Our company runs reception desks in hotels, bank branches and showrooms. We need a life-size android greeter on a mobile base: a clothed female figure that welcomes guests, speaks with a moving face, gestures, and leads people across the hall. From a metre away it should pass for a person. It has to be safe among guests who touch it, lean on it and stand in its way.

It works indoors at 10 to 35 °C, on hard floors that are sometimes damp from mopping, and it uses access ramps. Some halls have open stairs. Staff must be able to stop it at the robot and from a distance. It must hold its place without power, yet still be movable by hand. It wears shop-bought clothes of size S and shoes of EU size 35. One technician must be able to change the battery on site without taking the figure off its base.

Our own workshop of animatronics fitters builds and services the fleet. It has no injection moulds or press tools, and assembles every robot by hand.

| Target | Value |
|---|---|
| Number built | 60 a year |
| Height | 1.5 to 1.9 m |
| Footprint | within a 700 mm circle |
| Mass | 75 kg at most |
| Running time | 8 h at a mean of 80 W, 24 V on board |
| Recharging | 10 h at most, unattended |
| Travelling speed | at least 0.6 m/s |
| Ramps | up to 1:12 |
| Steady push at shoulder height, any side | 50 N without falling |
| Load in each hand | 0.2 kg |
| Gaps that close on a finger | 25 mm left open (ISO 13854), or covered |
| Stair edges | stops before any wheel goes over |

---

## What guests, ramps and stairs ask for

The mass budget is 65 kg; adding up the pieces gives an estimate of 71 kg. I use 65 kg for tipping and 71 kg for driving, the worse value in each case.

- **Push:** 50 N at the shoulders, 1,358 mm up, is 68 N m about the floor.
- **Ramp:** 71 × 9.81 × 0.083 = 58 N, plus about 14 N of rolling drag.
- **Energy:** 80 W × 8 h = 640 Wh.

## The main choices

| Question | Taken | Set aside | Why it loses |
|---|---|---|---|
| Floor contacts | four casters and two drive wheels | three contacts | At the casters' radius of 251 mm the tipping edge lies 125 mm from the middle: 638 × 0.125 / 1.358 = 59 N, before any lean |
| Drive wheels | sprung | fixed | At the foot of a 1:12 ramp they hang about 8 mm in the air |
| Battery | upright behind the feet, balanced by a steel bar | flat under the feet | It saves the 8.5 kg bar, but a 72 mm pack does not fit the 14 mm under the soles, and changing it means removing the figure |
| Neck tilt | two push rods round a universal joint | two stacked servos | The axes lie at least a servo's width of 24 mm apart, and each servo works alone |
| Arm shafts | own bearings | arm hung on the servo horn | The servo's output would take the arm's bending as well as its torque |

## Grip on mopped tile

Each 127 mm hub motor sits in a carrier that slides on two posts. It drops 12 mm and rises 10. Four springs of 60 N and two wheel units of about 3.9 kg put 317 N on the drive wheels. At a friction of 0.3 that grips with 95 N, against the ramp's 72 N.

The same grip sets the braking: 95 / 71 = 1.34 m/s². A stop from 0.7 m/s on damp tile takes 183 mm once the wheels brake. The robot therefore goes that fast only onto floor its camera has seen. Elsewhere it keeps to 0.25 m/s and stops in about 29 mm, delay included. Eight cliff sensors beside the casters should find an edge about 45 mm ahead of a caster.

The counterweight and two stern skids end 12 mm above the floor. A ramp's foot takes about 8 mm of that at the stern. Beyond it, they catch the base when it is pushed forward or back.

## Legs that carry the figure and its cables

The legs are rigid steel tubes, 30 × 4 mm, welded to foot plates. The weakest section is at the 16 mm cable hole above the ankle. There a 50 N push gives each leg 28.7 N m on a section modulus of about 970 mm³, or 30 MPa, and up to 90 at the hole's edge; S235 yields at 235. A milled pelvis beam clamps both tubes and carries a welded stainless chest frame.

## Torque at each axis

The upper arm is estimated at 1.0 kg, forearm and hand at 0.7 kg, the head at 1.4 kg. A level arm needs 9.81 × (1.0 × 0.13 + 0.7 × 0.37 + 0.2 × 0.53) = 4.9 N m.

| Axis | Need, N m | Rated / peak, N m |
|---|---|---|
| Each drive wheel, on the ramp | 2.3 | 3 / 6 |
| Shoulder pitch | 4.9 | 6 / 12 |
| Shoulder roll | 4.5 | 6 / 12 |
| Arm twist, elbow | 1.3 | 3 / 5.9 |
| Neck yaw | 0.1 | 2 / 4 |
| Neck pitch | 0.4 | 2.4 / 4.8 |
| Neck roll | 0.3 | 3 / 6 |
| Jaw, stretching the skin | 0.5, estimated | 0.8 / 1.6 |
| Eyes, lids | friction, to be tested | 0.1 / 0.3 |

At peak, the roll servo loads the two shoulder bearings, 9 mm apart, with 12 / 0.009 = 1,330 N each; a 6002 bears about 2,850 N at rest. The fork's 32 × 4 mm web twists at 12,000 / (0.31 × 32 × 4²) = 76 MPa, against about 136 at which S235 yields in shear; what the square hole adds is still to be worked out. An 11 mm square pressed onto the shaft drives the fork without play.

In the neck, each 3 N m servo pulls 120 N on a 25 mm crank. Both rods work together for pitch and against each other for roll.

## A face that moves

Silicone skin buttons onto a printed skull and jaw. The lower lip is cast round an anchor that is bonded into the jaw, so the mouth really opens. Thin cheeks keep the stretch within the jaw servo's reach. One micro servo turns both eyes through a tie bar, one tips them and one moves both lids.

## Making sixty a year without hard tools

| Pieces | Material | Process and what it asks |
|---|---|---|
| Chassis, foot bridge, foot plates, battery tray | steel S235 | laser-cut, some bent; threads tapped afterwards |
| Leg tubes, counterweight | steel S235 | sawn and drilled |
| Chest frame, neck plate, cranks | stainless 304 | laser-cut, the chest box bent; frame welded |
| Wheel carriers, pelvis beam and clamps, bearing blocks | aluminium 6061-T6 | milled; bearing seats bored from one side |
| Wheel posts, joint shafts | steel C45 | turned; shafts then milled square |
| Joint forks | steel S235 | cut, bent, bearing seat and horn holes drilled in one jig, broached |
| Arm plates, hand armatures, rear hood and panel | aluminium 5052-H32 | laser-cut, bent where needed |
| Deck cover, skirt | ABS | vacuum-formed with 3° draft, then routed |
| Body shells, skull, jaw, eye mechanism | PA12 | powder-printed; bosses grow with the shell |
| Face, neck, leg and hand skins | silicone | cast |
| Leg padding | foam | moulded in halves |

Motors, casters, servos, bearings, sensors, computers, battery, clothes and wig are bought.

## Stopping, and cables through the ankle

A button at the rear and the remote control each open two channels. The wheel driver brakes first; after 0.5 s two relays in series cut all drives and the spring brakes close. These hold 2 × 4 / 0.0635 = 126 N, twice the ramp's pull, if the tyres grip. A knob under each side of the skirt releases its brake for pushing.

Three leads enter the left ankle and rise inside the tube. Bus cables run from servo to servo, with slack at the shoulder, arm twist and neck; they cross the elbow on its axis.

## Order of assembly and service

The chassis gets its casters, drives, counterweight and electronics first, then skirt, deck cover and battery. Legs, pelvis, chest frame, neck and head follow, then torso shells and arms, and last the face and chest skins and the clothes.

To change the battery, the technician undoes four screws, lifts off the rear hood and unplugs its gauge and the pack. With two nuts and their bar off, the pack comes up by its strap. With its plugs and screws undone, the deck cover slides 200 mm up the legs to bare the fuses.

## Check against the brief

| Target | Verdict |
|---|---|
| 60 a year | Not shown: it takes only forming and casting moulds, but the hours per robot must be set against the workshop's |
| Height | Met: 1,700 mm |
| Footprint | Met: 616 mm over the light band, a circle of 618 mm with the stop button; 696 mm on the wider base |
| Mass | 65 to 71 kg estimated; to be weighed. Missed at the upper estimate once a chassis plate 40 mm wider all round and about 0.3 kg of larger covers are added: 71 + 4.9 + 0.3 = 76.2 kg. Openings in the plate must save at least 2 kg |
| Running time | Met with a new pack: 22.4 V × 36 Ah / 80 W = 10.1 h. At 80 % that leaves 8.1 h, which cold may undercut: capacity at 10 °C is to be measured, and decides when a pack is replaced. A 30 Ah pack gives 22.4 × 30 / 80 = 8.4 h when new, and misses the target once it falls below 95 %. The larger pack stands 240 mm tall; it and its steel bar each weigh about 1.4 kg more than the smaller pack would ask for |
| Recharging | Met: the robot docks by itself and stays on at 80 W, which takes 3.6 A of the dock's 8 A: 36 Ah / 4.4 A = 8.2 h. A dock of 5 A would need 36 / 1.4 = 26 h. Fuse and diodes are rated 10 A. The hand charger gives 5 A and needs 36 / 5 = 7.2 h, with the robot switched off |
| Speed | Met: 630°/s on 63.5 mm gives 0.70 m/s |
| Ramp | Torque and clearance met, at 75 kg with 2.3 × 75 / 71 = 2.4 N m a wheel; damp grip to be tested. Wheel travel met as drawn; with the casters 40 mm further out, about 220 mm fore and aft, the drive wheels must rise 220 / 24 = 9.2 of their 10 mm at a ramp's top, to be tested |
| 50 N push | To be tested. Sideways it stands about 638 × (0.210 − 0.053) / 1.358 = 74 N after lean; a slanting push may need a little less. Fore and aft the trailing casters bear 173 mm from the middle: 638 × 0.173 / 1.358 = 81 N before lean, which must still be taken off |
| 0.2 kg in the hand | Met on the estimated masses: 4.9 of the shoulder's rated 6 N m |
| Finger gaps | Shoulders and elbows are cut back or covered, to be tested. Missed under the chin (see below) and at the mouth, which servo and stretched skin can close with (1.6 + 0.5) / 0.087 = 24 N. A dark, pleated membrane behind the lips must cover the teeth; whether it keeps fingers out and the jaw servo still opens the mouth is to be tested |
| Stair edges | To be tested: 29 mm of stopping, about 30 mm at 75 kg, against 45 mm of warning |
| Guests in its way | Range and ultrasonic sensors should stop it, to be tested. It has no bumper, so the force of a bump must be worked out |
| 10 to 35 °C | Open: the heat of the fanless base and the sleeved servos must be worked out |
| Looks, clothes, shoes | To be judged on the first robot. The foot is about 200 mm long, and size 35 suits 220: it must be lengthened or padded |

Still open: casters lift before the base tips, so the robot rocks under a push, and a hard shove still fells it. Drive wheels, casters and cliff sensors must stand 40 mm further out, on a base of 696 mm: 638 × (0.250 − 0.053) / 1.358 = 93 N sideways. Whether that is enough has to be tested, and the added steel kept within 75 kg. The model below still lacks this and every other change asked for here; shove, arms, deck, mouth and chin must be put right before a robot goes out among guests. The arms have no brakes and sink after a stop; their servos must short the motor windings when power goes, so that they sink slowly. The deck is no step to stand on, but a child will try: it needs posts enough to bear a climber without breaking, still to be worked out. A child taken as 30 kg, standing at the rim, should not tip the wider base: 294 × (0.34 − 0.197) = 42 N m against 638 × 0.197 = 126 N m; one who hangs outward from the figure might, which is to be tested. In a deep nod the chin dents the soft throat, and can pinch a finger with about 4.8 / 0.08 = 60 N: the nod must end sooner or the gap be covered.

design.py (build123d, millimetres) builds the pieces and their assembly, and ends with product, the parts list, where each made piece names the folder of its shop programs. Its other words: bodies: what moves as one, the first standing still; joins: how the copies of a body hold; joints: a tree, each at 0 in the pose drawn; stops: copies that meet at the end of a range; loops: pins that close a linkage; rolls: how it runs on the floor; springs: their two ends; cables: drawn only; order: each copy with the way it comes from, and how far; show: about six seconds of the product at work; along: threaded on before the wire is fixed; slings: cloth or cord fast to two bodies; yearly: how many are made in a year; spec: the ratings, loads, sizes and flows of such a product; drives: what moves each axis; tools: tool points with their payload. Part 1 of 6:

FILE: design.py
"""Life-size reception android on a round two-wheel base. It faces -y; its left arm is at +x."""

import math
from bisect import bisect
from functools import cache
from itertools import accumulate

from build123d import *


# Covers of the base
BASE_R, COVER_T, SKIRT_T, COVER_DRAFT = 300, 3, 2.5, 3
SKIRT_Z, SEAM_Z, SEAM_GAP, BOW_Z, DECK_Z = 31.5, 78, 0.5, 152, 200
SLOPE_Y = (-135, -35)  # foot and crest of the wheel humps
DECK_EDGE_R, WELL_EDGE_R, SKIRT_EDGE_R = 24, 15, 16
WELL_HALF, WELL_BACK, WELL_R = 119, 144, 196
BAND_Z, BAND_H, BAND_T = 74, 16, 8
SLOT_W, SLOT_H, SLOT_Z, CUT_PLAY = 56, 10, 118, 0.4
SPEAKER_AT, SPEAKER_D = (205, -2), 60
LAMP_AT, LAMP_D = (205, 50), 8
GAUGE_Y, GAUGE_SIZE = 205, (84, 46)
RECEIVER_AT, RECEIVER_H, STATUS_LAMP_AT, DUCT_Y = (-18, 80), 38, (3, -6), (-172, -8)
MICROPHONE_AT, MICROPHONE_SIZE = (-16, -91, 1281), (86, 26, 7)
MICROPHONE_SLOT, USB_BOSS, USB_NOSE, USB_GRIP = (16, 10), 3, (8.25, 2.4, 6.5), (12.35, 6.5, 18)  # a USB Type-C plug
FLOOR_CAMERA_W, FLOOR_CAMERA_H = 24, 6
SONAR_X, SONAR_D = 225, 20
REAR_SONAR_TURNS, REAR_SONAR_Z = (72, 108), 135
HOUSING_W, HOUSING_Y, HOUSING_TOP, HOUSING_T = 332, (162, 244), 334, 1.5

# Axes of the figure
AXIS_Y = 20  # legs, shoulders and neck lie in this plane
LEG_X, SOLE_Z, TOE_OUT = 62, 84, 5
SHOULDER_X, SHOULDER_Z, ARM_LEAN = 160, 1358, 6.5
UPPER_ARM, FOREARM = 258, 215
CRANK_Z, CROSS_Z = 1355, 1480
EYE_X, EYE_Y, EYE_Z, EYE_R = 32, -48, 1565, 12
JAW_Y, JAW_Z, JAW_OPEN, MOUTH_Z = 20, 1524, 15, 1490
SKIN_T, SHELL_T, TRUNK_T, CLOTH_T = 2.5, 2, 3, 1.2
ARMHOLE_X, BIB_Z, MASK_Y = 132, 1250, AXIS_Y - 2
LEG_TUBE_D, LEG_TUBE_WALL = 30, 4

# Sculpted forms, as rows of (z, middle in x, half width, front, back, fullness)
LEG = [(90, 0, 24, -146, -84, 2.2), (98, 0, 33, -148, -70, 2.2), (116, 0, 33, -116, -40, 2.3), (138, 0, 30, -82, 8, 2.4), (158, 0, 29, -62, 30, 2.4),
       (182, 0, 28, -45, 36, 2.3), (220, 0, 27, -32, 31, 2.2), (266, 0, 24, -27, 27, 2.1), (335, 0, 33, -33, 42, 2.1), (398, 0, 41, -38, 56, 2.1),
       (470, 0, 49, -44, 66, 2.1), (570, 0, 46, -52, 48, 2.2), (640, 0, 51, -56, 54, 2.2), (740, 0, 57, -63, 63, 2.2), (826, 0, 59, -68, 70, 2.2)]
SHOE = [(SOLE_Z, 0, 33, -158, 26, 2.8), (98, 0, 40, -160, 27, 2.8), (116, 0, 38, -124, 30, 2.9), (138, 0, 34, -86, 34, 2.9), (160, 0, 33, -65, 38, 2.7), (200, 0, 31, -42, 38, 2.4)]
SHOE_LINE = [(-170, 135), (-78, 135), (-52, 137), (-20, 160), (15, 186), (50, 194)]
TORSO = [(420, 13, 162, -78, 112, 2.5), (583, 9, 162, -80, 116, 2.5), (715, 5, 160, -80, 119, 2.5), (810, 2, 154, -79, 120, 2.6), (888, 0, 144, -78, 117, 2.7),
         (955, 0, 134, -77, 106, 2.8), (1020, 0, 124, -75, 92, 2.9), (1080, 0, 119, -74, 86, 2.9), (1150, 0, 121, -78, 90, 2.8), (1220, 0, 124, -80, 96, 2.7),
         (1280, 0, 134, -72, 97, 2.6), (1330, 0, 158, -55, 91, 2.5), (1368, 0, 168, -40, 79, 2.4), (1390, 0, 156, -30, 70, 2.3), (1401, 0, 112, -25, 66, 2.2),
         (1409, 0, 62, -22.5, 63.5, 2.1), (1422, 0, 45, -21.5, 62, 2), (1440, 0, 41, -21, 61, 2), (1492, 0, 41, -21, 61, 2)]
HEM_Z, HIP_Z, WAIST_Z, COLLAR_Z, NECK_TOP = 430, 830, 1060, 1407, 1488
HEM_W, DRESS_SEAM_Z, CUFF_W, FACING_W = 20, (932, 935), 28, 20
SLEEVE = [(798, 222, 33, -38, 62, 2.2), (822, 220, 34, -39, 63, 2.2), (846, 209, 44, -41, 70, 2.2), (888, 205, 52, -42, 77, 2.2), (956, 198, 55, -40, 78, 2.3),
          (1060, 191, 54, -36, 76, 2.4), (1160, 186, 50, -33, 73, 2.5), (1250, 178, 43, -33, 73, 2.6), (1300, 163, 48, -35, 75, 2.5), (1340, 150, 53, -36, 76, 2.4),
          (1374, 140, 54, -27, 67, 2.4), (1393, 136, 43, -12, 52, 2.3), (1403, 134, 24, 6, 34, 2.1), (1405, 133, 8, 15, 25, 2)]
HEAD = [(1449, 0, 9, -52, -36, 2), (1453, 0, 22, -60, -18, 2), (1461, 0, 34, -64, 6, 2), (1473, 0, 44, -66, 36, 2.1), (1490, 0, 53, -68, 66, 2.2), (1511, 0, 60, -69, 86, 2.4),
        (1551, 0, 66, -69, 104, 2.7), (1595, 0, 68, -70, 110, 2.6), (1630, 0, 64, -62, 103, 2.4), (1658, 0, 51, -45, 86, 2.2), (1677, 0, 31, -19, 60, 2), (1685, 0, 8, 11, 31, 2)]
WIG = [(1418, 0, 132, -6, 128, 2.5), (1440, 0, 123, -18, 127, 2.4), (1470, 0, 115, -34, 126, 2.3), (1523, 0, 110, -58, 126, 2.2), (1585, 0, 102, -74, 126, 2.2),
       (1634, 0, 88, -71, 116, 2.2), (1668, 0, 68, -54, 96, 2.1), (1690, 0, 40, -26, 66, 2), (1700, 0, 9, 8, 30, 2)]
NAPE = [(1410, 0, 94, -70, 96, 2.4), (1450, 0, 80, -70, 98, 2.4), (1511, 0, 66, -70, 102, 2.6), *HEAD[6:]]
HAIRLINE = [(0, 1649), (22, 1647), (42, 1635), (55, 1610), (61, 1570), (66, 1520), (66, 1470), (74, 1400)]
NECKBAND = [(1378, 0, 50, -44, 50, 2), (1392, 0, 74, -47, 72, 2), (1408, 0, 80, -42, 80, 2), (1422, 0, 70, -35, 75, 2), (1436, 0, 54, -28, 69, 2), (1444, 0, 46, -25, 65, 2)]
KNOT = [(1036, 7, 12, -100, -88, 2), (1044, 7, 26, -110, -82, 2.3), (1064, 7, 30, -116, -81, 2.6), (1082, 7, 28, -112, -82, 2.4), (1090, 7, 14, -102, -88, 2)]
TAILS = [(659, 22, 2, -101, -99, 2), (704, 5, 24, -102, -97, 2.4), (760, -4, 42, -102, -96, 2.8), (829, -19, 55, -102, -95, 3), (925, -15, 49, -101, -94, 3), (1012, -4, 38, -101, -92, 3), (1050, 7, 24, -103, -91, 2.6)]
SHORT_TAIL = [(752, 39, 2, -105, -101, 2), (800, 23, 17, -109, -98, 2.6), (870, 11, 28, -110, -97, 3), (960, 10, 27, -110, -96, 3), (1056, 9, 18, -110, -95, 2.6)]
PALM = [(-81, 0, 6, -28, 27, 2.6), (-73, 0, 9.5, -35, 35, 2.8), (-50, 0, 12, -36, 34, 2.8), (-22, 0, 14, -30, 28, 2.5), (0, 0, 15, -23, 23, 2.2)]
ARM = [(1130, 186, 33, -20, 60, 2.9), (1190, 181, 33, -22, 62, 2.9), (1235, 181, 33, -25, 65, 2.7), (1265, 177.5, 35.5, -28, 68, 2.6), *SLEEVE[8:]]
FORE = [(0.5 - FOREARM, 0, 15, -23, 23, 2.2), (-180, 0, 19, -27, 27, 2.3), (-130, 0, 26, -32, 32, 2.4), (-80, 0, 31, -35, 35, 2.4), (-28, 0, 32, -35, 35, 2.4)]
STOCKING = [*FORE[1:4], (-38, 0, 32, -35, 35, 2.4), (-14, -4.5, 37.5, -37, 37, 2.5), (8, -4.5, 38, -38.5, 38.5, 2.7), (44, 0, 32, -39, 39, 2.9), (89, 2, 32, -41, 41, 2.9), (115, 4.5, 32, -42.5, 42.5, 2.8)]
STOCKING_T, STOCKING_Z = 2, (-170, 105)
GAITER_T, GAITER_X, SEAM_W = 2, 88, 1.5
CHEST_LAP = [(GAITER_X, 1450), (GAITER_X, 1340), (102, 1295), (102, 1214), (ARMHOLE_X, 1214), (ARMHOLE_X, 1450)]  # what the gaiter covers, as (x, z)
ARM_LAP = [(-90, 90), (-90, -110), (16, -110), (16, -10), (60, 30), (60, 90)]  # likewise, from the shoulder along the arm

# Swellings on a front, as (x, z, half width, half height, rise); those off the middle come in pairs
BUST = [(56, 1214, 40, 44, 27)]
BONES = [(22, 1568, 12, 9, -3.5), (30, 1587, 22, 7, 1.5), (38, 1534, 18, 17, 4), (0, 1494, 24, 18, 3), (0, 1462, 16, 10, 3.5)]
FEATURES = [(0, 1558, 6, 14, 4), (0, 1538, 6.5, 12, 9), (0, 1523, 8, 8, 15), (11, 1519, 5, 5, 6.5), (6, 1494.5, 9, 3.8, 4), (0, 1484, 14, 4.4, 6), (36, 1568, 13, 8, 2)]
COWL = [(1253, 6, 9), (1237, 6, 8), (1220, 7, 9)]  # folds of the neckline: lowest z, half height, rise
NECKLINE = [(0, 1260), (45, 1263), (66, 1285), (76, 1325)]
LAPEL = [(16, 1088), (44, 1124), (72, 1185), (80, 1250), (68, 1325), (58, 1380), (52, 1420)]
BLOUSE_HEM, PEARL_AT = 1032, (0, -48, 1376)
EYE_W, EYE_TOP, EYE_BOTTOM, MOUTH_W, LIP_GAP, MOUTH_CORNER_D = 26, 5.5, 4.5, 40, 1.4, 3
SKULL_STUDS, JAW_STUDS = [(0, 1640), (32, 1606), (0, 1582), (57, 1565), (32, 1540), (13, 1504)], [(12, 1474), (0, 1474), (7, 1463)]  # as (x, z), in pairs
STUD_D, STUD_HEAD_D, TEETH_Y, TEETH_R, TEETH_T = 4, 6.5, -28.5, 36, 3
CHEEK_T, CHEEK_HALF, CHEEK_TURNS = 1.2, 20, (12, 22)  # the thin skin beside the mouth; it sets in between these angles from the front
ANCHOR_ARC, ANCHOR_Z, ANCHOR_T, PEG_AT, PEG_D = [(-10, -68.8), (0, -70.5), (10, -68.8)], 1485.2, 2, (7, -63), 3
NOSTRIL_AT, NOSTRIL_SIZE = (7.5, -74, 1516), (6, 3)
BROW = [(13, 1584), (27, 1588), (42, 1590), (54, 1586), (42, 1592.5), (27, 1591.5), (13, 1588)]
BROW_ROOTS = [(19, 1587.7), (38, 1591)]
FINGERS = [(-25.5, 52, 8.2), (-8.5, 58, 8.3), (8.5, 55, 8.1), (25.5, 44, 7.4)]  # y, length, radius
KNUCKLE_Z, CURL_R = -73, 85

# Chassis
CHASSIS_R, CHASSIS_Z, CHASSIS_T = 290, 62, 8
FLOOR_Z = CHASSIS_Z + CHASSIS_T
TRACK, WHEEL_D, WHEEL_W, AXLE_D, BRAKE_D, BRAKE_W = 420, 127, 46, 16, 72, 24
AXLE_WASHER, AXLE_THREAD = (13, 30, 6), 15  # DIN 7349 M12
BRAKE_FACE, RELEASE_AT, RELEASE_L, RELEASE_W, RELEASE_T, RELEASE_SWING, KNOB_SIZE = WHEEL_W / 2 - 0.95, 25, 20, 8, 4, 90, (10, 18)
CARRIER_X, CARRIER_W, CARRIER_Z, CARRIER_HALF = 170, 24, (82, 120), 58
POST_Y, POST_D, SPIGOT_D, SPIGOT_L, BUSH_D, BUSH_FLANGE = 44, 12, 9, 4, 16, (22, 2)
SPRING_FOOT, SPRING_TOP, WHEEL_TRAVEL = CARRIER_Z[1] + BUSH_FLANGE[1], 174, (FLOOR_Z - CARRIER_Z[0], 10)
SPRING_D, SPRING_WIRE, SPRING_COILS, SPRING_FREE = 20, 1.8, 10, 86
CASTER_AT, CASTER_PITCH, CASTER_WHEEL_D, CASTER_TRAIL = (164, 190), 38, 51, 17
WEIGHT_SIZE, WEIGHT_Y, WEIGHT_BOLTS = (180, 120, 50), -185, [(-36, -222), (36, -222)]
SKIDS, SKID_D, SKID_L, SKID_EDGE, HANGER_TAP_L = [(-60, 260), (60, 260)], 25, WEIGHT_SIZE[2], 3, 24
BRIDGE_T, BRIDGE_Y, FOOT_T = 6, (-180, 54), 8
BRIDGE_BOLTS = [(x, y) for x in (-108, 108) for y in (-132, -85, -8)]
FOOT_BOLTS = [(x, y) for x in (-25, 25) for y in (-60, 20)]
BATTERY_SIZE, BATTERY_Y, TRAY_T, TIE_ROD_X = (220, 72, 240), 207, 2, 116
BRACKET_TURNS, BRACKET_R, BRACKET_T, COVER_SCREW_Z = range(0, 360, 60), 278, 3, 98
SPACER_TURNS, SPACER_R, SPACER_H = (22, 90, 158, 202, 270, 338), 275, round(CHASSIS_Z - SKIRT_Z - SKIRT_T)
SKIRT_HOLE_R, SKIRT_TAB_R, SKIRT_BLEND_R, CASTER_ROOM_R = 282, 16, 5, 44.5
POWER_BOARD_AT, POWER_BOARD_SIZE, POWER_BOARD_CORNER, STANDOFF_H = (203, 141), (126, 116), (62, 87), 10
POWER_PLUGS = {"battery": (-48.5, 48.5), "dock": (11, 28), "wheels": (-48.5, -40), "servos": (-22, -40), "converter": (23, 15), "switch": (6, 18), "gauge": (28, 5),
               "stop": (-12, -50), "reset": (4, -50), "radio": (18, -50), "monitor": (40, -41)}
DRIVER_AT, DRIVER_SIZE = (-186, 122), (72, 84, 32)
BOW_UNIT_R, BOW_UNIT_TURN, NAVIGATOR_SIZE, CONVERTER_SIZE = 244, 46, (96, 56, 34), (70, 56, 30)
SCANNER_Y, SCANNER_SIZE, SCANNER_STAND = -276, (54, 30, 26), 35
DOCK_AT, DOCK_SIZE, HOMING_AT, HOMING_SIZE = (0, 222), (70, 26, 43), (0, 250), (24, 16, 42)
CLIFF_R, CLIFF_TURNS, CLIFF_SIZE, CLIFF_EYE, CLIFF_SLANT = 270, (-64, -34, 34, 64, 116, 146, 214, 244), (22, 18, 38), (0, 4, 36.5), 20
CHASSIS_WAYS, WAY_D = [(-262, 62), (262, 62), (-62, -264), (36, 266), RECEIVER_AT], 14  # cable holes
DECK_POSTS, BOW_POSTS, BUFFER_D, BUFFER_H = [(s * x, y) for x, y in ((212, 76), (158, 208)) for s in (1, -1)], [(62, -230), (-62, -230)], 20, 7
DECK_POST_L, BOW_POST_L = (z - COVER_T - BUFFER_H - FLOOR_Z for z in (DECK_Z, BOW_Z))
PLUG_PLATE_AT, PLUG_PLATE_SIZE, PLUG_PLATE_FEET = (-150, 180.5), (52, 33), [(-169, 173), (-169, 187)]
SOCKETS, SOCKET_SIZE, PLUG_DEPTH, PLUG_KEY = {"Figure": (-143, 172.5), "Deck": (-143, 188)}, (31, 9, 12), 9, 7
TERMINAL_AT, TERMINAL_SIZE = (BATTERY_SIZE[0] / 2 + 6, -26, 163), (8, 16)
PANEL_FOOT_X, PANEL_FOOT_Y = 132, 226
PANEL_FEET = [(s * PANEL_FOOT_X + x, PANEL_FOOT_Y) for s in (1, -1) for x in (-7, 7)]
PANEL_SCREWS = [(x, z) for x in (-156, 156) for z in (216, 305)]
STOP_AT, SWITCH_AT, RESET_AT, RESET_D = (131, 262), (131, 222), (-131, 262), 12
JACK_AT, JACK_D = (-131, 222), 12
DECK_WAY, DECK_WAY_SIZE = (132, 165), (58, 30)

# Skeleton
PELVIS_Z, PELVIS_H, PELVIS_FRONT = 880, 30, -27
CLAMP_PITCH, CLAMP_T, CLAMP_GAP = 48, 23, 0.5
PELVIS_BOLTS = [(-LEG_X, 22), (LEG_X, 22), (-12, -18), (12, -18)]
FLOOR_WAY_D = 24
BOX_HALF, BOX_FRONT, BOX_T, PLATE_T = 98, -30, 2, 4
SHOULDER_ROOM = [(124, 1214), (200, 1214), (200, 1450), (104, 1450), (104, 1345), (118, 1300), (118, 1234), (124, 1234)]  # left free for the raised arm, and for a finger in the armpit
ANKLE_WAY_Z, ANKLE_WAY_D = 212, 16
SHELL_SCREW_Y, SHELL_SCREW_Z = {-1: -12, 1: 38}, {"hip": (940, 1030), "chest": (1110, 1225)}
COMPUTER_Z, COMPUTER_SIZE, FAN_Z, FAN_PITCH = 1085, (150, 110, 36), 975, 50
SERVO_BOARD_Z, SERVO_BOARD_SIZE, BOARD_T, BOARD_EDGE, BOARD_R = 1196, (120, 80), 1.6, 5, 3
SERVO_PLUGS = {"power": (-8, -34), "computer": (32, -34), "right arm": (-46, 33), "yaw": (-24, 33), "neck": (-8, 33), "face": (12, 33), "left arm": (33, 33)}
VOICE_X, VOICE_Z, VOICE_SIZE = -44, 1272, (40, 40, 30)

# Bus servos as (width, head, tail, depth, horn diameter), measured from the output axis
BIG, MID, SMALL = (34, 16, 45, 40, 28.5), (34, 16, 32, 40, 28.5), (24, 12, 33, 28, 20)
HORN_T, HORN_PCD, HUB_PCD, IDLER_BOSS, SIDE_SOCKET_Z = 3, 24, 14, 2.5, -25
BEAM_Z = SHOULDER_Z - BIG[2] - PLATE_T
BOX_BACK = AXIS_Y + MID[2]

# Arms
FORK_T, FORK_W, FORK_REACH, FORK_HALF, FORK_BEND = 4, 32, 31, BIG[3] / 2 + HORN_T, 5
SHAFT_D, SHAFT_FLATS, SQUARE_GRIP, FLANGE_D, FLANGE_T, COLLAR_D = 15, 11, 0.03, 31, 3, 18.2
SHAFT_TAP_L, WASHER_D, WASHER_T, IDLER_SHOULDER, HORN_HOLE = 16, 20, 4, 6, 3.2
HORN_PILOT = [(3.67, -1.5), (3.97, -1.2), (3.97, 0)]  # as (radius, z); it centres a shaft in the horn's bore of 8
SEAT_Z, SEAT_L, SPACER_L, SPACER_BORE, LIP, LIP_W = 6, 18, 4, 15.1, 2, 1.5
SEAT_GRIP, LEAD_IN = 0.015, 0.4  # a bearing's seat is N7
WEB_Z = SEAT_Z + SEAT_L + SPACER_L
FLATS_Z = WEB_Z - 0.5
BLOCK_W, BLOCK_BOLT_Y, TWIST_BLOCK_W, TWIST_BOLT_Y = 42, 13, 46, 18.5
PITCH_X = SHOULDER_X - FORK_REACH - WEB_Z
TWIST_AT = UPPER_ARM - FORK_REACH - WEB_Z
LINK_T, ARM_SHELL_SCREWS, FORE_SHELL_SCREWS = 3, (120, 146), (95, 138)
ARM_SHELL_TRIMS = {1: [(-5, -12), (60, 62), (-5, 62)], -1: [(-90, -92), (5, -92), (5, 70), (-90, 70)]}  # the raised shell stays 25 from the shoulder block, a finger's gap after ISO 13854
TANG_W, TANG_T, WRIST_SCREW_Z = 20, 3, 15

# Neck and head
YAW_BLOCK_W, YAW_BOLT, YAW_SEAT_L, YAW_GAP = 50, 19.5, 14, 0.5
SPINDLE_FLANGE_D, SPINDLE_FLANGE_T, SPINDLE_BOLT_R, SPINDLE_BORE, SPINDLE_FLOOR = 46, 4, 18.5, 21, 3
NECK_PLATE_T, NECK_POST_D, JOINT_BORE, JOINT_D, JOINT_HALF, JOINT_PIN_Z, YOKE_T = 4, 12, 10, 22, 24, 18, 6
NECK_PLATE_Z = CRANK_Z - SMALL[2] - NECK_PLATE_T
NECK_SERVO_X, CRANK_L, CRANK_T, ROD_Y, ROD_TOP_X, BALL_SEAT = 38, 25, 3, 20, 25, 4.5
HEAD_DECK_Z, HEAD_DECK_T, JAW_X, JAW_ARM_T = 1510, 2, 43, 3
YOKE_SCREWS, SKULL_SCREW, CAP_SCREW = [(0, -2), (0, 42), (-21, 20)], (31, -6), (30, 68)
LEVER, EYE_LINK, LINK_X, LID_REST, LID_SLANT, EYE_SERVO_Y, TIE_Z = 14, 50, -15, 80, 32, 17.5, 8.5
MICRO_TABS, LID_OPEN, POST_HALF, AXLE_HALF, LEVER_T, HEAD_WAY = (-8.5, 19.5), 24, 3, 10, 5.5, (-18, 3)
MICRO_LEAD, LEAD_SHIFT = (20.5, 0, -24), 5.5  # the end of a micro servo's lead sleeve; the servo goes in so far to one side
EYE_BUSH, BUSH_PLAY, LID_GAP, LID_T = (3.02, 5, 4), 0.05, 0.8, 1.05

X, Y, Z = Vector(1, 0, 0), Vector(0, 1, 0), Vector(0, 0, 1)
LOW = (Align.CENTER, Align.CENTER, Align.MIN)
HIGH = (Align.CENTER, Align.CENTER, Align.MAX)


# ---------------------------------------------------------------- sculpted forms


def row_at(rows, z):
    """The row at height z, on curves that pass through the given rows and never overshoot them."""
    k = min(max(bisect([r[0] for r in rows], z) - 1, 0), len(rows) - 2)
    rate = lambda j, i: (rows[j + 1][i] - rows[j][i]) / (rows[j + 1][0] - rows[j][0])

    def slope(j, i):
        p, q = rate(max(j - 1, 0), i), rate(min(j, len(rows) - 2), i)
        return 2 * p * q / (p + q) if p * q > 0 else 0

    h = rows[k + 1][0] - rows[k][0]
    t = (z - rows[k][0]) / h
    return (z, *((1 + 2 * t) * (1 - t) ** 2 * rows[k][i] + t * t * (3 - 2 * t) * rows[k + 1][i] + h * t * (1 - t) * ((1 - t) * slope(k, i) - t * slope(k + 1, i)) for i in range(1, 6)))


def grown(rows, z, grow):
    """The row at z, moved out square to the surface by grow."""
    (_, x, half, front, back, n), below, above = row_at(rows, z), row_at(rows, z - 1.5), row_at(rows, z + 1.5)
    side, fore, aft = ((above[i] - below[i]) / 3 for i in (2, 3, 4))
    steep = max(side, -fore, aft, key=abs)
    rise = -grow * steep / math.hypot(1, steep)
    out = lambda s: s * rise + grow * math.hypot(1, s)
    return z + rise, x, half + out(side), front - out(-fore), back + out(aft), n


def swell(bumps, x, z):
    return sum(rise * math.exp(-(((x - s * bx) / wide) ** 2) - ((z - bz) / high) ** 2) for bx, bz, wide, high, rise in bumps for s in ((1, -1) if bx else (1,)))


def section(row, around, crowd, relief, folds):
    """One closed outline, starting at the back. crowd draws its points toward the front."""
    z, x, half, front, back, n = row
    points = []
    for k in range(around):
        turn = 2 * math.pi * k / around
        turn += crowd * math.sin(turn)
        s, c = math.sin(turn), math.cos(turn)
        norm = (abs(s) ** n + abs(c) ** n) ** (1 / n)
        fold = folds(turn, z) if folds else 0
        px, py = x + half * s / norm + fold * s, (front + back) / 2 + (back - front) / 2 * c / norm + fold * c
        points.append((px, py - (relief(px, z) * min(1, -2 * c) if relief and c < 0 else 0), z))
    return Wire([Edge.make_spline(points, periodic=True, parameters=list(range(around + 1)))])


def form(rows, grow=0.0, low=None, high=None, step=16, around=24, crowd=0.0, relief=None, folds=None):
    """A smooth upright solid through rows, grown or shrunk, between two heights. relief(x, z) lifts its front, folds(turn, z) ripples it all round."""
    fine = []
    for k in range(round(2 * (rows[-1][0] - rows[0][0])) + 1):
        row = grown(rows, rows[0][0] + k / 2, grow)
        if row[2] > 1 and row[4] - row[3] > 1 and (not fine or row[0] > fine[-1][0] + 0.01):
            fine.append(row)
    low, high = fine[0][0] if low is None else low, fine[-1][0] if high is None else high
    fine = [row_at(fine, low), *(r for r in fine if low + 0.01 < r[0] < high - 0.01), row_at(fine, high)]
    run = [0, *accumulate(math.hypot(b[0] - a[0], max(abs(b[i] - a[i]) for i in (2, 3, 4))) for a, b in zip(fine, fine[1:]))]
    count, sections = max(round(run[-1] / step), 4), []
    for i in range(count + 1):
        k = min(bisect(run, run[-1] * i / count) - 1, len(fine) - 2)
        t = (run[-1] * i / count - run[k]) / (run[k + 1] - run[k])
        sections.append(section([u + (v - u) * t for u, v in zip(fine[k], fine[k + 1])], around, crowd, relief, folds))
    return Solid.make_loft(sections)


def front_cut(half_line, y=AXIS_Y):
    """All that lies ahead of y within an outline in x and z, given by its half at +x."""
    other = [(-x, z) for x, z in half_line[::-1]]
    with BuildSketch(Plane.XZ.offset(-y)) as outline:
        with BuildLine():
            if half_line[0][0] == 0:
                Spline(*other[:-1], *half_line)
            else:
                Spline(*half_line)
                Spline(*other)
                Line(other[-1], half_line[0])
            Line(other[0], half_line[-1])
        make_face()
    return Solid.extrude(outline.sketch.face(), (0, -200, 0))


def block(x, y, z):
    """A box between pairs of coordinates."""
    return Solid.make_box(abs(x[1] - x[0]), abs(y[1] - y[0]), abs(z[1] - z[0]), Plane((min(x), min(y), min(z))))


def rod(d, start, end):
    """A round bar from point to point."""
    way = Vector(end) - Vector(start)
    return Solid.make_cylinder(d / 2, way.length, Plane(start, z_dir=way))


def bust(x, z):
    return swell(BUST, x, z)


@cache
def torso(grow, low, high):
    return form(TORSO, grow, low, high, step=12, around=40, crowd=0.25, relief=bust)


@cache
def skull(grow, folds=None):
    return form(HEAD, grow, step=8, around=36, crowd=0.4, relief=lambda x, z: swell(BONES, x, z), folds=folds)


@cache
def visage(grow=0.0):
    return form(HEAD, grow, step=3.5, around=60, crowd=0.68, relief=lambda x, z: swell(BONES + FEATURES, x, z))


@cache
def leg(grow, high=None):
    return form(LEG, grow, high=high, step=14, around=20)


def deck(inset, foot=SEAM_Z):
    """The solid that the deck cover encloses, or with inset its inside."""
    lean = math.tan(math.radians(COVER_DRAFT))
    run, drop = SLOPE_Y[1] - SLOPE_Y[0], DECK_Z - BOW_Z
    bend = (run**2 + drop**2) / (4 * drop)
    turn = math.degrees(math.asin(run / 2 / bend))
    with BuildPart() as body:
        with Locations((0, 0, foot)):
            Cone(BASE_R - inset + (SEAM_Z - foot) * lean, BASE_R - inset - (DECK_Z + 10 - SEAM_Z) * lean, DECK_Z + 10 - foot, align=LOW, rotation=(0, 0, 90))
        with BuildSketch(Plane.YZ):
            with BuildLine():
                hollow = CenterArc((SLOPE_Y[0], BOW_Z + bend), bend + inset, -90, turn)
                crest = CenterArc((SLOPE_Y[1], DECK_Z - bend), bend - inset, 90, turn)
                Polyline(crest @ 0, (400, DECK_Z - inset), (400, 300), (-400, 300), (-400, BOW_Z - inset), hollow @ 0)
            make_face()
        extrude(amount=400, both=True, mode=Mode.SUBTRACT)
        with BuildSketch(Plane.XY.offset(foot)):
            add(well_outline(inset - (SEAM_Z - foot) * lean))
        extrude(amount=200, taper=-COVER_DRAFT, mode=Mode.SUBTRACT)
        top = [e for f in body.faces() if f.normal_at().Z > 0.3 for e in f.edges() if any(e in g.edges() for g in body.faces() if abs(g.normal_at().Z) < 0.1)]
        rim = [e for e in top if math.hypot((e @ 0.5).X, (e @ 0.5).Y) > BASE_R - 20]
        fillet([e for e in top if e not in rim], WELL_EDGE_R - inset)
        fillet([e for e in body.edges() if any(((e @ 0.5) - (r @ 0.5)).length < 0.01 for r in rim)], DECK_EDGE_R - inset)
    return body.part


def well_outline(grow):
    """The foot well in plan: straight between the wheel humps, flaring into the ring of the bow."""
    flare = (156, -math.sqrt(WELL_R**2 - 156**2))
    with BuildSketch() as plan:
        with BuildLine():
            Polyline(flare, (WELL_HALF, -84), (WELL_HALF, WELL_BACK), (-WELL_HALF, WELL_BACK), (-WELL_HALF, -84), (-flare[0], flare[1]))
            ThreePointArc(flare, (0, -WELL_R), (-flare[0], flare[1]))
        make_face()
        fillet(plan.vertices().filter_by_position(Axis.Y, -90, -80), 45)
        fillet(plan.vertices().filter_by(lambda v: abs(v.X) > 155 or v.Y > WELL_BACK - 1), 16)
        if grow:
            offset(amount=grow)
    return plan.sketch


def skirt(inset, top=SEAM_Z - SEAM_GAP):
    """The solid that the skirt encloses, or with inset its inside."""
    lean = math.tan(math.radians(COVER_DRAFT))
    with BuildPart() as body:
        with Locations((0, 0, SKIRT_Z + inset)):
            Cone(BASE_R - inset - (SEAM_Z - SKIRT_Z - inset) * lean, BASE_R - inset + (top - SEAM_Z) * lean, top - SKIRT_Z - inset, align=LOW)
        fillet(body.edges().sort_by(Axis.Z)[0], SKIRT_EDGE_R - inset)
    return body.part


# ---------------------------------------------------------------- places, patterns and sheet metal


def at(origin, z=Z, x=None):
    """A place with its z and x axes along the given ways."""
    return Plane(origin, x_dir=x, z_dir=z).location


def pair(*places):
    """The places on the left side, then their twins on the right."""
    flip = lambda v: Vector(-v.X, v.Y, v.Z)
    return [*places, *(at(flip(p.position), flip(p.z_axis.direction), flip(p.x_axis.direction)) for p in places)]


def spot(place, *point):
    return (place * Pos(*point)).position


def ring(d, count=4, start=45):
    return [polar(d / 2, start + 360 * k / count) for k in range(count)]


def polar(r, turn):
    return r * math.cos(math.radians(turn)), r * math.sin(math.radians(turn))


def grid(wide, high, middle=(0, 0)):
    return [(middle[0] + i * wide / 2, middle[1] + j * high / 2) for i in (-1, 1) for j in (-1, 1)]


def bores(d, mouths, depth, point=False):
    """Holes that go in against the z axis of each place; a blind one may end in the drill's point."""
    hole = Solid.make_cylinder(d / 2, depth, Plane(Z * -depth))
    if point:
        hole += Solid.make_cone(d * 0.4, 0, d * 0.24, Plane(Z * -depth, z_dir=-Z))
    return [place * hole for place in mouths]


def lead_ins(d, mouths):
    """Chamfers at the mouths of holes."""
    return [place * Solid.make_cone(d / 2 - 1, d / 2 + LEAD_IN + 0.5, LEAD_IN + 1.5, Plane(Z * -(LEAD_IN + 1))) for place in mouths]


def sinks(mouths):
    """Countersunk holes for ISO 10642 M3."""
    hole = Solid.make_cone(1.7, 4.4, 2.7, Plane(Z * -1.7)) + Solid.make_cylinder(1.7, 3, Plane(Z * -4.7))
    return [place * hole for place in mouths]


def allowance(t, angle, radius):
    """The length that a bend takes of the flat, and its k factor."""
    k = 0.38 if radius <= t else 0.43 if radius <= 3 * t else 0.5
    return math.radians(abs(angle)) * (radius + k * t), k


def setback(t, radius, angle=90):
    """How far the middle of a bend lies, in the flat, short of the outside corner."""
    return (radius + t) * math.tan(math.radians(abs(angle)) / 2) - allowance(t, angle, radius)[0] / 2


def folded(flat, t, bends):
    """A flat pattern folded along (from, to, angle, radius). What lies left of a line moves, up for a positive angle; outer bends come first."""
    rest, done = flat, []
    for start, end, angle, radius in bends:
        line, width = Vector(end) - Vector(start), allowance(t, angle, radius)[0]
        frame = at(start, Z, line) * Pos(0, -width / 2)
        band = lambda y0, y1: frame * Pos(line.length / 2, (y0 + y1) / 2) * Face.make_rect(line.length, y1 - y0)
        hinge = Axis((0, 0, t + radius if angle > 0 else -radius), X)
        swing = frame * Pos(hinge.position) * Rot(angle, 0, 0) * Pos(-hinge.position) * Pos(0, -width) * frame.inverse()
        beyond = lambda p: (q := spot(frame.inverse(), *p)).Y > width and 0 < q.X < line.length
        done = [(swing * solid, root) if beyond(root) else (solid, root) for solid, root in done]
        root = (Vector(start) + Vector(end)) / 2
        done += [(swing * Solid.extrude(f, Z * t), root) for f in (rest & band(width, 1000)).faces()]
        for strip in (rest & band(0, width)).faces():
            box = (frame.inverse() * strip).bounding_box()
            cut = Face(Wire.make_polygon([(box.min.X, 0, 0), (box.max.X, 0, 0), (box.max.X, 0, t), (box.min.X, 0, t)]))
            done.append((frame * Solid.revolve(cut, abs(angle), hinge if angle > 0 else hinge.reverse()), root))
        rest = rest - band(0, 1000)
    return Solid.extrude(rest.face(), Z * t).fuse(*(solid for solid, _ in done), tol=1e-4).clean()


# ---------------------------------------------------------------- standard parts

SCREW_HEADS = {"ISO4762": {3: (5.5, 3, 2.5), 4: (7, 4, 3), 5: (8.5, 5, 4), 6: (10, 6, 5), 8: (13, 8, 6)}, "ISO7380": {3: (5.7, 1.65, 2), 4: (7.6, 2.2, 2.5), 5: (9.5, 2.75, 3)},
               "ISO10642": {3: (6.72, 1.86, 2), 6: (13.44, 3.72, 4)}, "ISO4026": {6: (6, 0, 3)}, "TAPPING": {2.2: (4.2, 1.83, 1.5), 2.9: (5.5, 2.41, 2)}}
CLINCH_NUTS = {3: (4.2, 6.3, 1.5), 4: (5.4, 7.9, 2)}  # hole, body, height
BEARINGS = {"625": (5, 16, 5), "6002": (15, 32, 9), "6902": (15, 28, 7), "6805": (25, 37, 7)}


@cache
def screw(name):
    """A screw by its catalogue name, such as ISO4762 M4x12."""
    kind, size = name.split()
    d, length = (float(v) for v in size.lstrip("M").split("x"))
    across, high, key = SCREW_HEADS[kind][d]
    r, R = d / 2, across / 2
    tip = [(0, -length), (0.2 * r, -length), (r, 0.8 * d - length)] if kind == "TAPPING" else [(0, -length), (0.8 * r, -length), (r, 0.1 * d - length)]
    crown = {"ISO4762": [(r, 0), (R, 0), (R, 0.9 * high), (0.92 * R, high)], "ISO7380": [(r, 0), (R, 0), (R, 0.15 * high), (0.8 * R, 0.62 * high), (0.45 * R, high)],
             "ISO10642": [(r, -high), (R, 0)], "ISO4026": [(r, 0)], "TAPPING": [(r, 0), (R, 0), (R, 0.58 * high), (0.66 * R, high)]}[kind]
    with BuildPart() as body:
        with BuildSketch(Plane.XZ):
            Polygon(*tip, *crown, (0, crown[-1][1]), align=None)
        revolve(axis=Axis.Z)
        with BuildSketch(Plane.XY.offset(crown[-1][1])):
            RegularPolygon(key / 2, 6, major_radius=False)
        extrude(amount=-0.55 * key, mode=Mode.SUBTRACT)
    return body.part


def turned(*profile):
    """A body of revolution about z, through (radius, z)."""
    return Solid.revolve(Face(Wire.make_polygon([(r, 0, z) for r, z in profile])), 360, Axis.Z)


def sleeve_of(bore, outside, length):
    return turned((bore / 2, 0), (outside / 2, 0), (outside / 2, length), (bore / 2, length))


def make_bearing_ring(name, outer):
    bore, outside, width = BEARINGS[name]
    race = bore + 0.32 * (outside - bore)
    back, edge, step = ((race + 0.5) / 2, outside / 2, -0.3) if outer else (race / 2, bore / 2, 0.3)
    return turned((back, 0), (edge + step, 0), (edge, 0.3), (edge, width - 0.3), (edge + step, width), (back, width))


def make_flanged_ring(name):
    """The outer ring of a flanged bearing."""
    _, outside, width = BEARINGS[name]
    with BuildPart() as outer:
        add(make_bearing_ring(name, True))
        add(Pos(0, 0, width - 1) * sleeve_of(outside - 2, outside + 2, 1))
    return outer.part


def make_washer_screw(name, across, thick):
    """A screw with a captive washer, whose underside lies at z = 0."""
    with BuildPart() as both:
        add(Pos(0, 0, thick) * screw(name))
        Cylinder(across / 2, thick, align=LOW)
    return both.part


def make_carrier_bush():
    """Its flange takes the spring and the bump stop."""
    r, R, length = POST_D / 2, BUSH_D / 2, CARRIER_Z[1] - CARRIER_Z[0]
    rim, top = BUSH_FLANGE[0] / 2, length + BUSH_FLANGE[1]
    return turned((r, 0), (R - 0.4, 0), (R, 0.4), (R, length), (rim, length), (rim, top), (r + 0.3, top), (r, top - 0.3))


def make_buffer():
    return turned((0, -6), (2.5, -6), (2.5, 0), (BUFFER_D / 2, 0), (BUFFER_D / 2, BUFFER_H - 1), (BUFFER_D / 2 - 1, BUFFER_H), (0, BUFFER_H))


def make_dowel(d, length):
    return turned((0, 0), (0.4 * d, 0), (d / 2, 0.1 * d), (d / 2, length - 0.1 * d), (0.4 * d, length), (0, length))


def make_nut(d, flats, high):
    with BuildPart() as nut:
        with BuildSketch():
            RegularPolygon(flats / 2, 6, major_radius=False)
            Circle(d / 2, mode=Mode.SUBTRACT)
        extrude(amount=high)
    return nut.part


def make_lock_nut():
    """ISO 7040 M5, with its nylon collar."""
    with BuildPart() as nut:
        add(make_nut(5, 8, 4.7))
        add(turned((2.5, 4.7), (3.75, 4.7), (3.2, 6.2), (2.5, 6.2)))
    return nut.part


def make_clinch_nut(d):
    hole, body, high = CLINCH_NUTS[d]
    return turned((d / 2, -0.9), (hole / 2, -0.9), (hole / 2, 0), (body / 2, 0), (body / 2, high), (d / 2, high))


def make_standoff(d, length, stud=5):
    """A hexagon standoff: tapped at its top, with a stud below z = 0."""
    with BuildPart() as standoff:
        with BuildSketch():
            RegularPolygon({3: 5.5, 4: 7, 5: 8}[d] / 2, 6, major_radius=False)
        extrude(amount=length)
        Cylinder(d / 2, stud, align=HIGH)
        add(bores(d, [Pos(0, 0, length)], 8), mode=Mode.SUBTRACT)
    return standoff.part


def make_grommet(wall):
    r, lip = WAY_D / 2, 1.5
    return turned((r - lip, -lip), (r + lip, -lip), (r + lip, 0), (r, 0), (r, wall), (r + lip, wall), (r + lip, wall + lip), (r - lip, wall + lip))


def make_cable_bush():
    """It lines the chest floor's hole and the mouth of the leg tube under it."""
    r, tube = FLOOR_WAY_D / 2 + 0.2, LEG_TUBE_D / 2 - LEG_TUBE_WALL - 0.2
    return turned((tube - 2, -12), (tube, -12), (tube, -PLATE_T - 0.5), (r, 1 - PLATE_T), (r, 0), (r + 2, 0), (r + 2, 2), (tube - 2, 2))


def make_pivot_screw(d, shoulder, length):
    """A flat-head shoulder screw; the shoulder is 1 larger than the thread."""
    with BuildPart() as pivot:
        add(turned((0, -length - shoulder), (d / 2, -length - shoulder), (d / 2, -shoulder), (d / 2 + 0.5, -shoulder), (d / 2 + 0.5, 0), (1.2 * d, 0), (1.2 * d, 0.6 * d), (0, 0.6 * d)))
        with Locations((0, 0, 0.6 * d)):
            Box(3 * d, 0.25 * d, 0.6 * d, mode=Mode.SUBTRACT)
    return pivot.part


# ---------------------------------------------------------------- bought units


def side_holes(size):
    """The tapped holes in a bus servo's side, as (toward the tail, along the axis)."""
    return grid(14, size[3] / 2, (size[2] - 14, -HORN_T - size[3] / 2))


def tail_holes(size):
    """The tapped holes in its tail, as (across, along the axis)."""
    return grid(size[0] - 12, 16, (0, -HORN_T - size[3] / 2))


def side_seats(size, side, gap=0.0):
    return [at((x, side * (size[0] / 2 + gap), z), Y * side) for x, z in side_holes(size)]


def tail_seats(size, gap=0.0):
    return [at((size[2] + gap, y, z), X) for y, z in tail_holes(size)]


def horn_seats(pcd, gap=0.0):
    return [Pos(x, y, gap) for x, y in ring(pcd)]


def servo_taps(size):
    taps = [(3, place, 4.5) for place in (*side_seats(size, 1), *side_seats(size, -1), *tail_seats(size))]
    return taps + [(4, at((0, 0, -HORN_T - size[3] - IDLER_BOSS), -Z), 7)] * (size is not SMALL)


def horn_taps(size):
    return [(3, place, HORN_T) for pcd in (HORN_PCD, HUB_PCD) if pcd < size[4] for place in horn_seats(pcd)]


def tapped(taps):
    """The holes of a list of (thread, mouth, depth)."""
    return [bores(d, [mouth], depth)[0] for d, mouth, depth in taps]


def make_servo_case(size):
    """The horn's face lies at z = 0, the tail toward +x, and the two bus sockets in the back, or in the sides of the small one."""
    width, head, tail, depth, _ = size
    with BuildPart() as case:
        with BuildSketch(Plane.XY.offset(-HORN_T)):
            with Locations(((tail - head) / 2, 0)):
                RectangleRounded(head + tail, width, 4)
        extrude(amount=-depth + 0.3)
        with BuildSketch(Plane.XY.offset(-HORN_T - depth)):
            with Locations(((tail - head) / 2, 0)):
                RectangleRounded(head + tail - 1, width - 1, 4)
        extrude(amount=0.3)
        if size is not SMALL:
            with Locations((0, 0, -HORN_T - depth)):
                Cylinder(4.1, IDLER_BOSS, align=HIGH)
        with Locations((0, 0, -HORN_T)):
            Cylinder(size[4] / 2 + 0.1, 0.4, align=HIGH, mode=Mode.SUBTRACT)
            Cylinder(4.03, 8, align=HIGH, mode=Mode.SUBTRACT)
        with Locations(*[at((0, s * width / 2, SIDE_SOCKET_Z), Y * -s, Z) if size is SMALL else Pos(tail - 7, 6 * s, -HORN_T - depth) for s in (1, -1)]):
            Box(5, 9, 3, align=LOW, mode=Mode.SUBTRACT)
        add(tapped(servo_taps(size)), mode=Mode.SUBTRACT)
    return case.part


def make_servo_horn(size):
    with BuildPart() as horn:
        Cylinder(size[4] / 2, HORN_T, align=HIGH)
        Cylinder(4, HORN_T + 7.9, align=HIGH)
        Cylinder(4, 2, align=HIGH, mode=Mode.SUBTRACT)
        Cylinder(4.5, 1, align=HIGH, mode=Mode.SUBTRACT)
        add(tapped(horn_taps(size)), mode=Mode.SUBTRACT)
    return horn.part


def make_micro_servo():
    """The common 23 x 12 case with holes 28 apart; its arm's face lies at z = 0."""
    with BuildPart() as case:
        add(block((-6, 17), (-6, 6), (-27, -6.5)))
        add(block((-10.5, 21.5), (-6, 6), (-13, -10.5)))
        add([rod(11, (0, 0, -7), (0, 0, -2.6)), rod(3, (0, *MICRO_LEAD[1:]), MICRO_LEAD)])
        add(bores(4.86, [Pos(0, 0, -2.6)], 5) + bores(2.4, [Pos(x, 0, -10.5) for x in MICRO_TABS], 2.5), mode=Mode.SUBTRACT)
    return case.part


def micro_window(side):
    """The opening for a micro servo, with a bay to one side. The case goes in there with its fixed lead, past the screw's hole, and then slides across to its place."""
    return [block((-6.3, 17.3), (-6.3, 6.3), (-30, 0)), block((-6.3, MICRO_LEAD[0] + 2.8), (side * (LEAD_SHIFT - 2), side * (LEAD_SHIFT + 6.3)), (-30, 0))]


def make_micro_arm():
    with BuildPart() as arm:
        with BuildSketch():
            Circle(3.5)
            with Locations((LEVER / 2, 0)):
                SlotCenterToCenter(LEVER, 5)
            with Locations((LEVER, 0)):
                Circle(1, mode=Mode.SUBTRACT)
        extrude(amount=-2)
        Cylinder(2.4, 7.5, align=HIGH)
    return arm.part


def make_hub_stator():
    """Axle and wound stator of a hub motor; z points outboard from the wheel's middle."""
    inner, outer = CARRIER_X - TRACK / 2, WHEEL_W / 2 + BRAKE_W
    with BuildPart() as stator:
        add(turned((3.5, inner - 11 - AXLE_THREAD), (6, inner - 11 - AXLE_THREAD), (6, inner - 11), (AXLE_D / 2 - 0.02, inner - 11), (AXLE_D / 2 - 0.02, inner + 12), (10, inner + 12), (10, -14), (44, -14), (44, 14), (10, 14), (10, WHEEL_W / 2), (AXLE_D / 2, WHEEL_W / 2), (AXLE_D / 2, outer), (3.5, outer)))
        add(block((AXLE_D / 2 - 1, 10), (-8, 8), (inner - 12, inner + 8)), mode=Mode.SUBTRACT)
        add(block((AXLE_D / 2 - 1, 10), (-8, 8), (WHEEL_W / 2, outer)), mode=Mode.SUBTRACT)
    return stator.part


RELEASE = Pos(RELEASE_AT, 0, BRAKE_FACE + BRAKE_W + 0.04) * Rot(0, 0, -RELEASE_SWING / 2)


def release_shaft(play):
    return turned((0, 0), (3 + play, 0), (3 + play, play - 6), (4.5 + play, play - 6), (4.5 + play, -9 - play), (0, -9 - play))


def make_wheel_brake():
    """The motor's brake sits on the flat of the axle's outer end. Without current, its springs press the lined armature on the wheel's side plate. Two pegs stop its lever."""
    face, r = BRAKE_FACE, BRAKE_D / 2
    with BuildPart() as brake:
        add(turned((10.5, face), (r, face), (r, face + 5), (r - 3, face + 5), (r - 3, face + 6), (r, face + 6), (r, face + BRAKE_W - 1), (r - 1, face + BRAKE_W), (5, face + BRAKE_W), (5, WHEEL_W / 2), (10.5, WHEEL_W / 2)))
        add(bores(4, [RELEASE * Rot(0, 0, turn) * Pos(RELEASE_L / 2, s * (RELEASE_W / 2 + 2), RELEASE_T) for turn, s in ((0, -1), (RELEASE_SWING, 1))], RELEASE_T + 1))
        add([make_hub_stator(), RELEASE * release_shaft(0.03)], mode=Mode.SUBTRACT)
    return brake.part


def make_brake_lever():
    """The brake's hand release, thrown by its knob under the skirt. Its cam lifts the armature and stays past centre, so that the robot rolls without power."""
    with BuildPart() as lever:
        with BuildSketch():
            Circle(6)
            SlotCenterPoint((RELEASE_L / 2, 0), (0, 0), RELEASE_W)
            with Locations((RELEASE_L, 0)):
                Circle(KNOB_SIZE[0] / 2)
                Circle(2, mode=Mode.SUBTRACT)
        extrude(amount=RELEASE_T)
        add(release_shaft(0))
    return lever.part


def make_lever_knob():
    r, length = KNOB_SIZE[0] / 2, KNOB_SIZE[1]
    return turned((0, 0.2 - RELEASE_T), (2, 0.2 - RELEASE_T), (2, 0), (r, 0), (r, length - 1.5), (r - 1.5, length), (0, length))


def make_hub_rotor():
    """Magnet drum, side plates and tyre, drawn as one."""
    half = WHEEL_W / 2
    with BuildPart() as rotor:
        add(turned((10.04, half - 1), (48, half - 1), (50, half), (WHEEL_D / 2, half), (WHEEL_D / 2, -half), (50, -half), (48, 1 - half), (10.04, 1 - half), (10.04, -14.1), (44.5, -14.1), (44.5, 14.1), (10.04, 14.1)))
        fillet(rotor.edges().filter_by(GeomType.CIRCLE).filter_by(lambda e: e.radius > WHEEL_D / 2 - 1), 8)
    return rotor.part


def make_caster_plate():
    with BuildPart() as plate:
        with BuildSketch():
            RectangleRounded(50, 50, 5)
            with GridLocations(CASTER_PITCH, CASTER_PITCH, 2, 2):
                Circle(2.75, mode=Mode.SUBTRACT)
        extrude(amount=-3)
        add(turned((0, -3), (16, -3), (16, -5), (5, -5), (5, -8.6), (8, -8.6), (8, -10), (0, -10)))
    return plate.part


def make_caster_fork():
    axle = (CASTER_TRAIL, CASTER_WHEEL_D / 2 - CHASSIS_Z)
    with BuildPart() as fork:
        add(turned((5.04, -5.05), (17, -5.05), (17, -8.5), (5.04, -8.5)))
        for side in (1, -1):
            with BuildSketch(Plane.YZ.offset(side * 10.3)):
                Polygon((-12, -6.5), (12, -6.5), (axle[0] + 6, axle[1]), (axle[0] - 6, axle[1]), align=None)
                with Locations(axle):
                    Circle(6)
            extrude(amount=2, dir=X * side)
        add(rod(6, (-11, *axle), (11, *axle)))
    return fork.part


def make_caster_wheel():
    with BuildPart() as wheel:
        Cylinder(CASTER_WHEEL_D / 2, 20)
        fillet(wheel.edges().filter_by(GeomType.CIRCLE), 5)
        Hole(3.04)
    return wheel.part


def ear_holes(size):
    return [(s * (size[0] / 2 + 6), 0) for s in (1, -1)]


def make_boxed_unit(size, fins=0):
    """An electronic unit in its case, with two ears for M3 screws."""
    with BuildPart() as unit:
        with BuildSketch():
            RectangleRounded(size[0], size[1], 3)
        extrude(amount=size[2])
        with BuildSketch():
            RectangleRounded(size[0] + 22, min(size[1], 20), 3)
            with Locations(*ear_holes(size)):
                Circle(1.7, mode=Mode.SUBTRACT)
        extrude(amount=2)
        if fins:
            with Locations((0, 0, size[2])):
                with GridLocations(size[0] / (fins + 1), 0, fins, 1):
                    Box(4, size[1], 6, align=HIGH, mode=Mode.SUBTRACT)
    return unit.part

def make_dock_contacts():
    """Two copper shoes in an insulating block face the floor; they are drawn as one with it."""
    with BuildPart() as unit:
        add(make_boxed_unit(DOCK_SIZE))
        with Locations(*[(x, 0, DOCK_SIZE[2]) for x in (-20, 20)]):
            Box(22, 18, 2, align=LOW)
    return unit.part


def make_dock_sensor():
    """Its two eyes look astern under the skirt, for the dock's beacon."""
    with BuildPart() as unit:
        add(make_boxed_unit(HOMING_SIZE))
        add(bores(5, [at((x, -HOMING_SIZE[1] / 2, HOMING_SIZE[2] - 4), -Y) for x in (-6, 6)], 0.6), mode=Mode.SUBTRACT)
    return unit.part


def make_cliff_sensor():
    """One stands on each side of a caster. Its lenses lie 6 below the skirt's edge and look steeply down, a little toward +y; they meet the floor 283 from the base's middle."""
    eye = at(CLIFF_EYE, (0, *polar(1, 90 - CLIFF_SLANT)), X)
    with BuildPart() as unit:
        add(make_boxed_unit(CLIFF_SIZE))
        add([eye * block((-15, 15), (-15, 15), (0, 15)), *bores(5, [eye * Pos(x, 0) for x in (-5, 5)], 0.6)], mode=Mode.SUBTRACT)
    return unit.part


def xt60_outline(grip=0):
    """The keyed nose of an XT60 plug."""
    with BuildSketch() as nose:
        Rectangle(*(size - 2 + grip for size in TERMINAL_SIZE))
        chamfer(nose.vertices().group_by(Axis.Y)[0], 2)
    return nose.sketch


def make_battery():
    """With a lifting strap, and a socket that faces up under the hood."""
    with BuildPart() as pack:
        Box(*BATTERY_SIZE, align=LOW)
        fillet(pack.edges().filter_by(Axis.Z), 5)
        chamfer(pack.edges().filter_by(Plane.XY), 2)
        with Locations(TERMINAL_AT):
            Box(TERMINAL_SIZE[0] + 5, TERMINAL_SIZE[1] + 2, 24, align=HIGH)
        extrude(Pos(TERMINAL_AT) * xt60_outline(), -8, mode=Mode.SUBTRACT)
        with Locations((0, 12, BATTERY_SIZE[2])):
            Box(130, 20, 6, align=LOW)
            Box(100, 20, 4.5, align=LOW, mode=Mode.SUBTRACT)
    return pack.part


def make_battery_plug():
    with BuildPart() as plug:
        Box(*TERMINAL_SIZE, 16, align=LOW)
        extrude(xt60_outline(0.04), -7.5)
    return plug.part


def plug_nose(key, play):
    """The nose of a harness plug, with its keyway and latch."""
    wide, deep = (size - 2 + play for size in SOCKET_SIZE[:2])
    with BuildPart() as nose:
        Box(wide, deep, PLUG_DEPTH + play, align=HIGH)
        with Locations((0, 0, -4)):
            Box(5 + play, deep + 1, 1.5 + play)
        with Locations((key, deep / 2)):
            Box(2 - play, 3, 30, mode=Mode.SUBTRACT)
    return nose.part


def make_harness_socket(key):
    """It snaps into a window of the plug plate, whose top lies at z = 0."""
    wide, deep, high = SOCKET_SIZE
    with BuildPart() as socket:
        Box(wide + 2, deep + 2, high, align=LOW)
        Box(wide - 0.3, deep - 0.3, high, align=HIGH)
        with Locations((0, 0, -TRAY_T - 0.05)):
            Box(wide + 0.8, 4, 2, align=HIGH)
        add(Pos(0, 0, high) * plug_nose(key, 0.1), mode=Mode.SUBTRACT)
    return socket.part


def make_harness_plug(key):
    with BuildPart() as plug:
        Box(*SOCKET_SIZE, align=LOW)
        add(plug_nose(key, 0))
    return plug.part


def make_fan():
    with BuildPart() as fan:
        with BuildSketch():
            RectangleRounded(60, 60, 4)
            Circle(28.5, mode=Mode.SUBTRACT)
            Circle(13)
            with PolarLocations(20, 7):
                Rectangle(19, 3, rotation=25)
            with GridLocations(FAN_PITCH, FAN_PITCH, 2, 2):
                Circle(1.5, mode=Mode.SUBTRACT)
        extrude(amount=15)
    return fan.part


def make_panel_part(hole, bezel, high, depth):
    """A round part with a domed bezel that sits in a hole of the deck."""
    with BuildPart() as part:
        add(turned((0, -depth), (hole / 2 - 0.05, -depth), (hole / 2 - 0.05, 0), (bezel / 2, 0), (bezel / 2, high / 2), (0.42 * bezel, high), (0.38 * bezel, 0.7 * high), (0, 1.2 * high)))
    return part.part


def make_deck_speaker():
    """With a pierced grille inside its bezel."""
    with BuildPart() as speaker:
        add(make_panel_part(SPEAKER_D - 8, SPEAKER_D, 4, 24))
        add(bores(2.5, [Pos(*p, 5) for k in range(1, 5) for p in ring(10 * k, 6 * k)], 3.5), mode=Mode.SUBTRACT)
    return speaker.part


def snap_in(hole, *front):
    """A round part that snaps into the rear panel; front is its outline inside the bezel, as (radius, z)."""
    r, behind = hole / 2 - 0.1, -HOUSING_T - 0.05
    return turned((0, -18), (r, -18), (r, behind - 3), (r + 0.5, behind), (r, behind), (r, 0), (r + 1.5, 0), (r + 1.5, 2), *front)
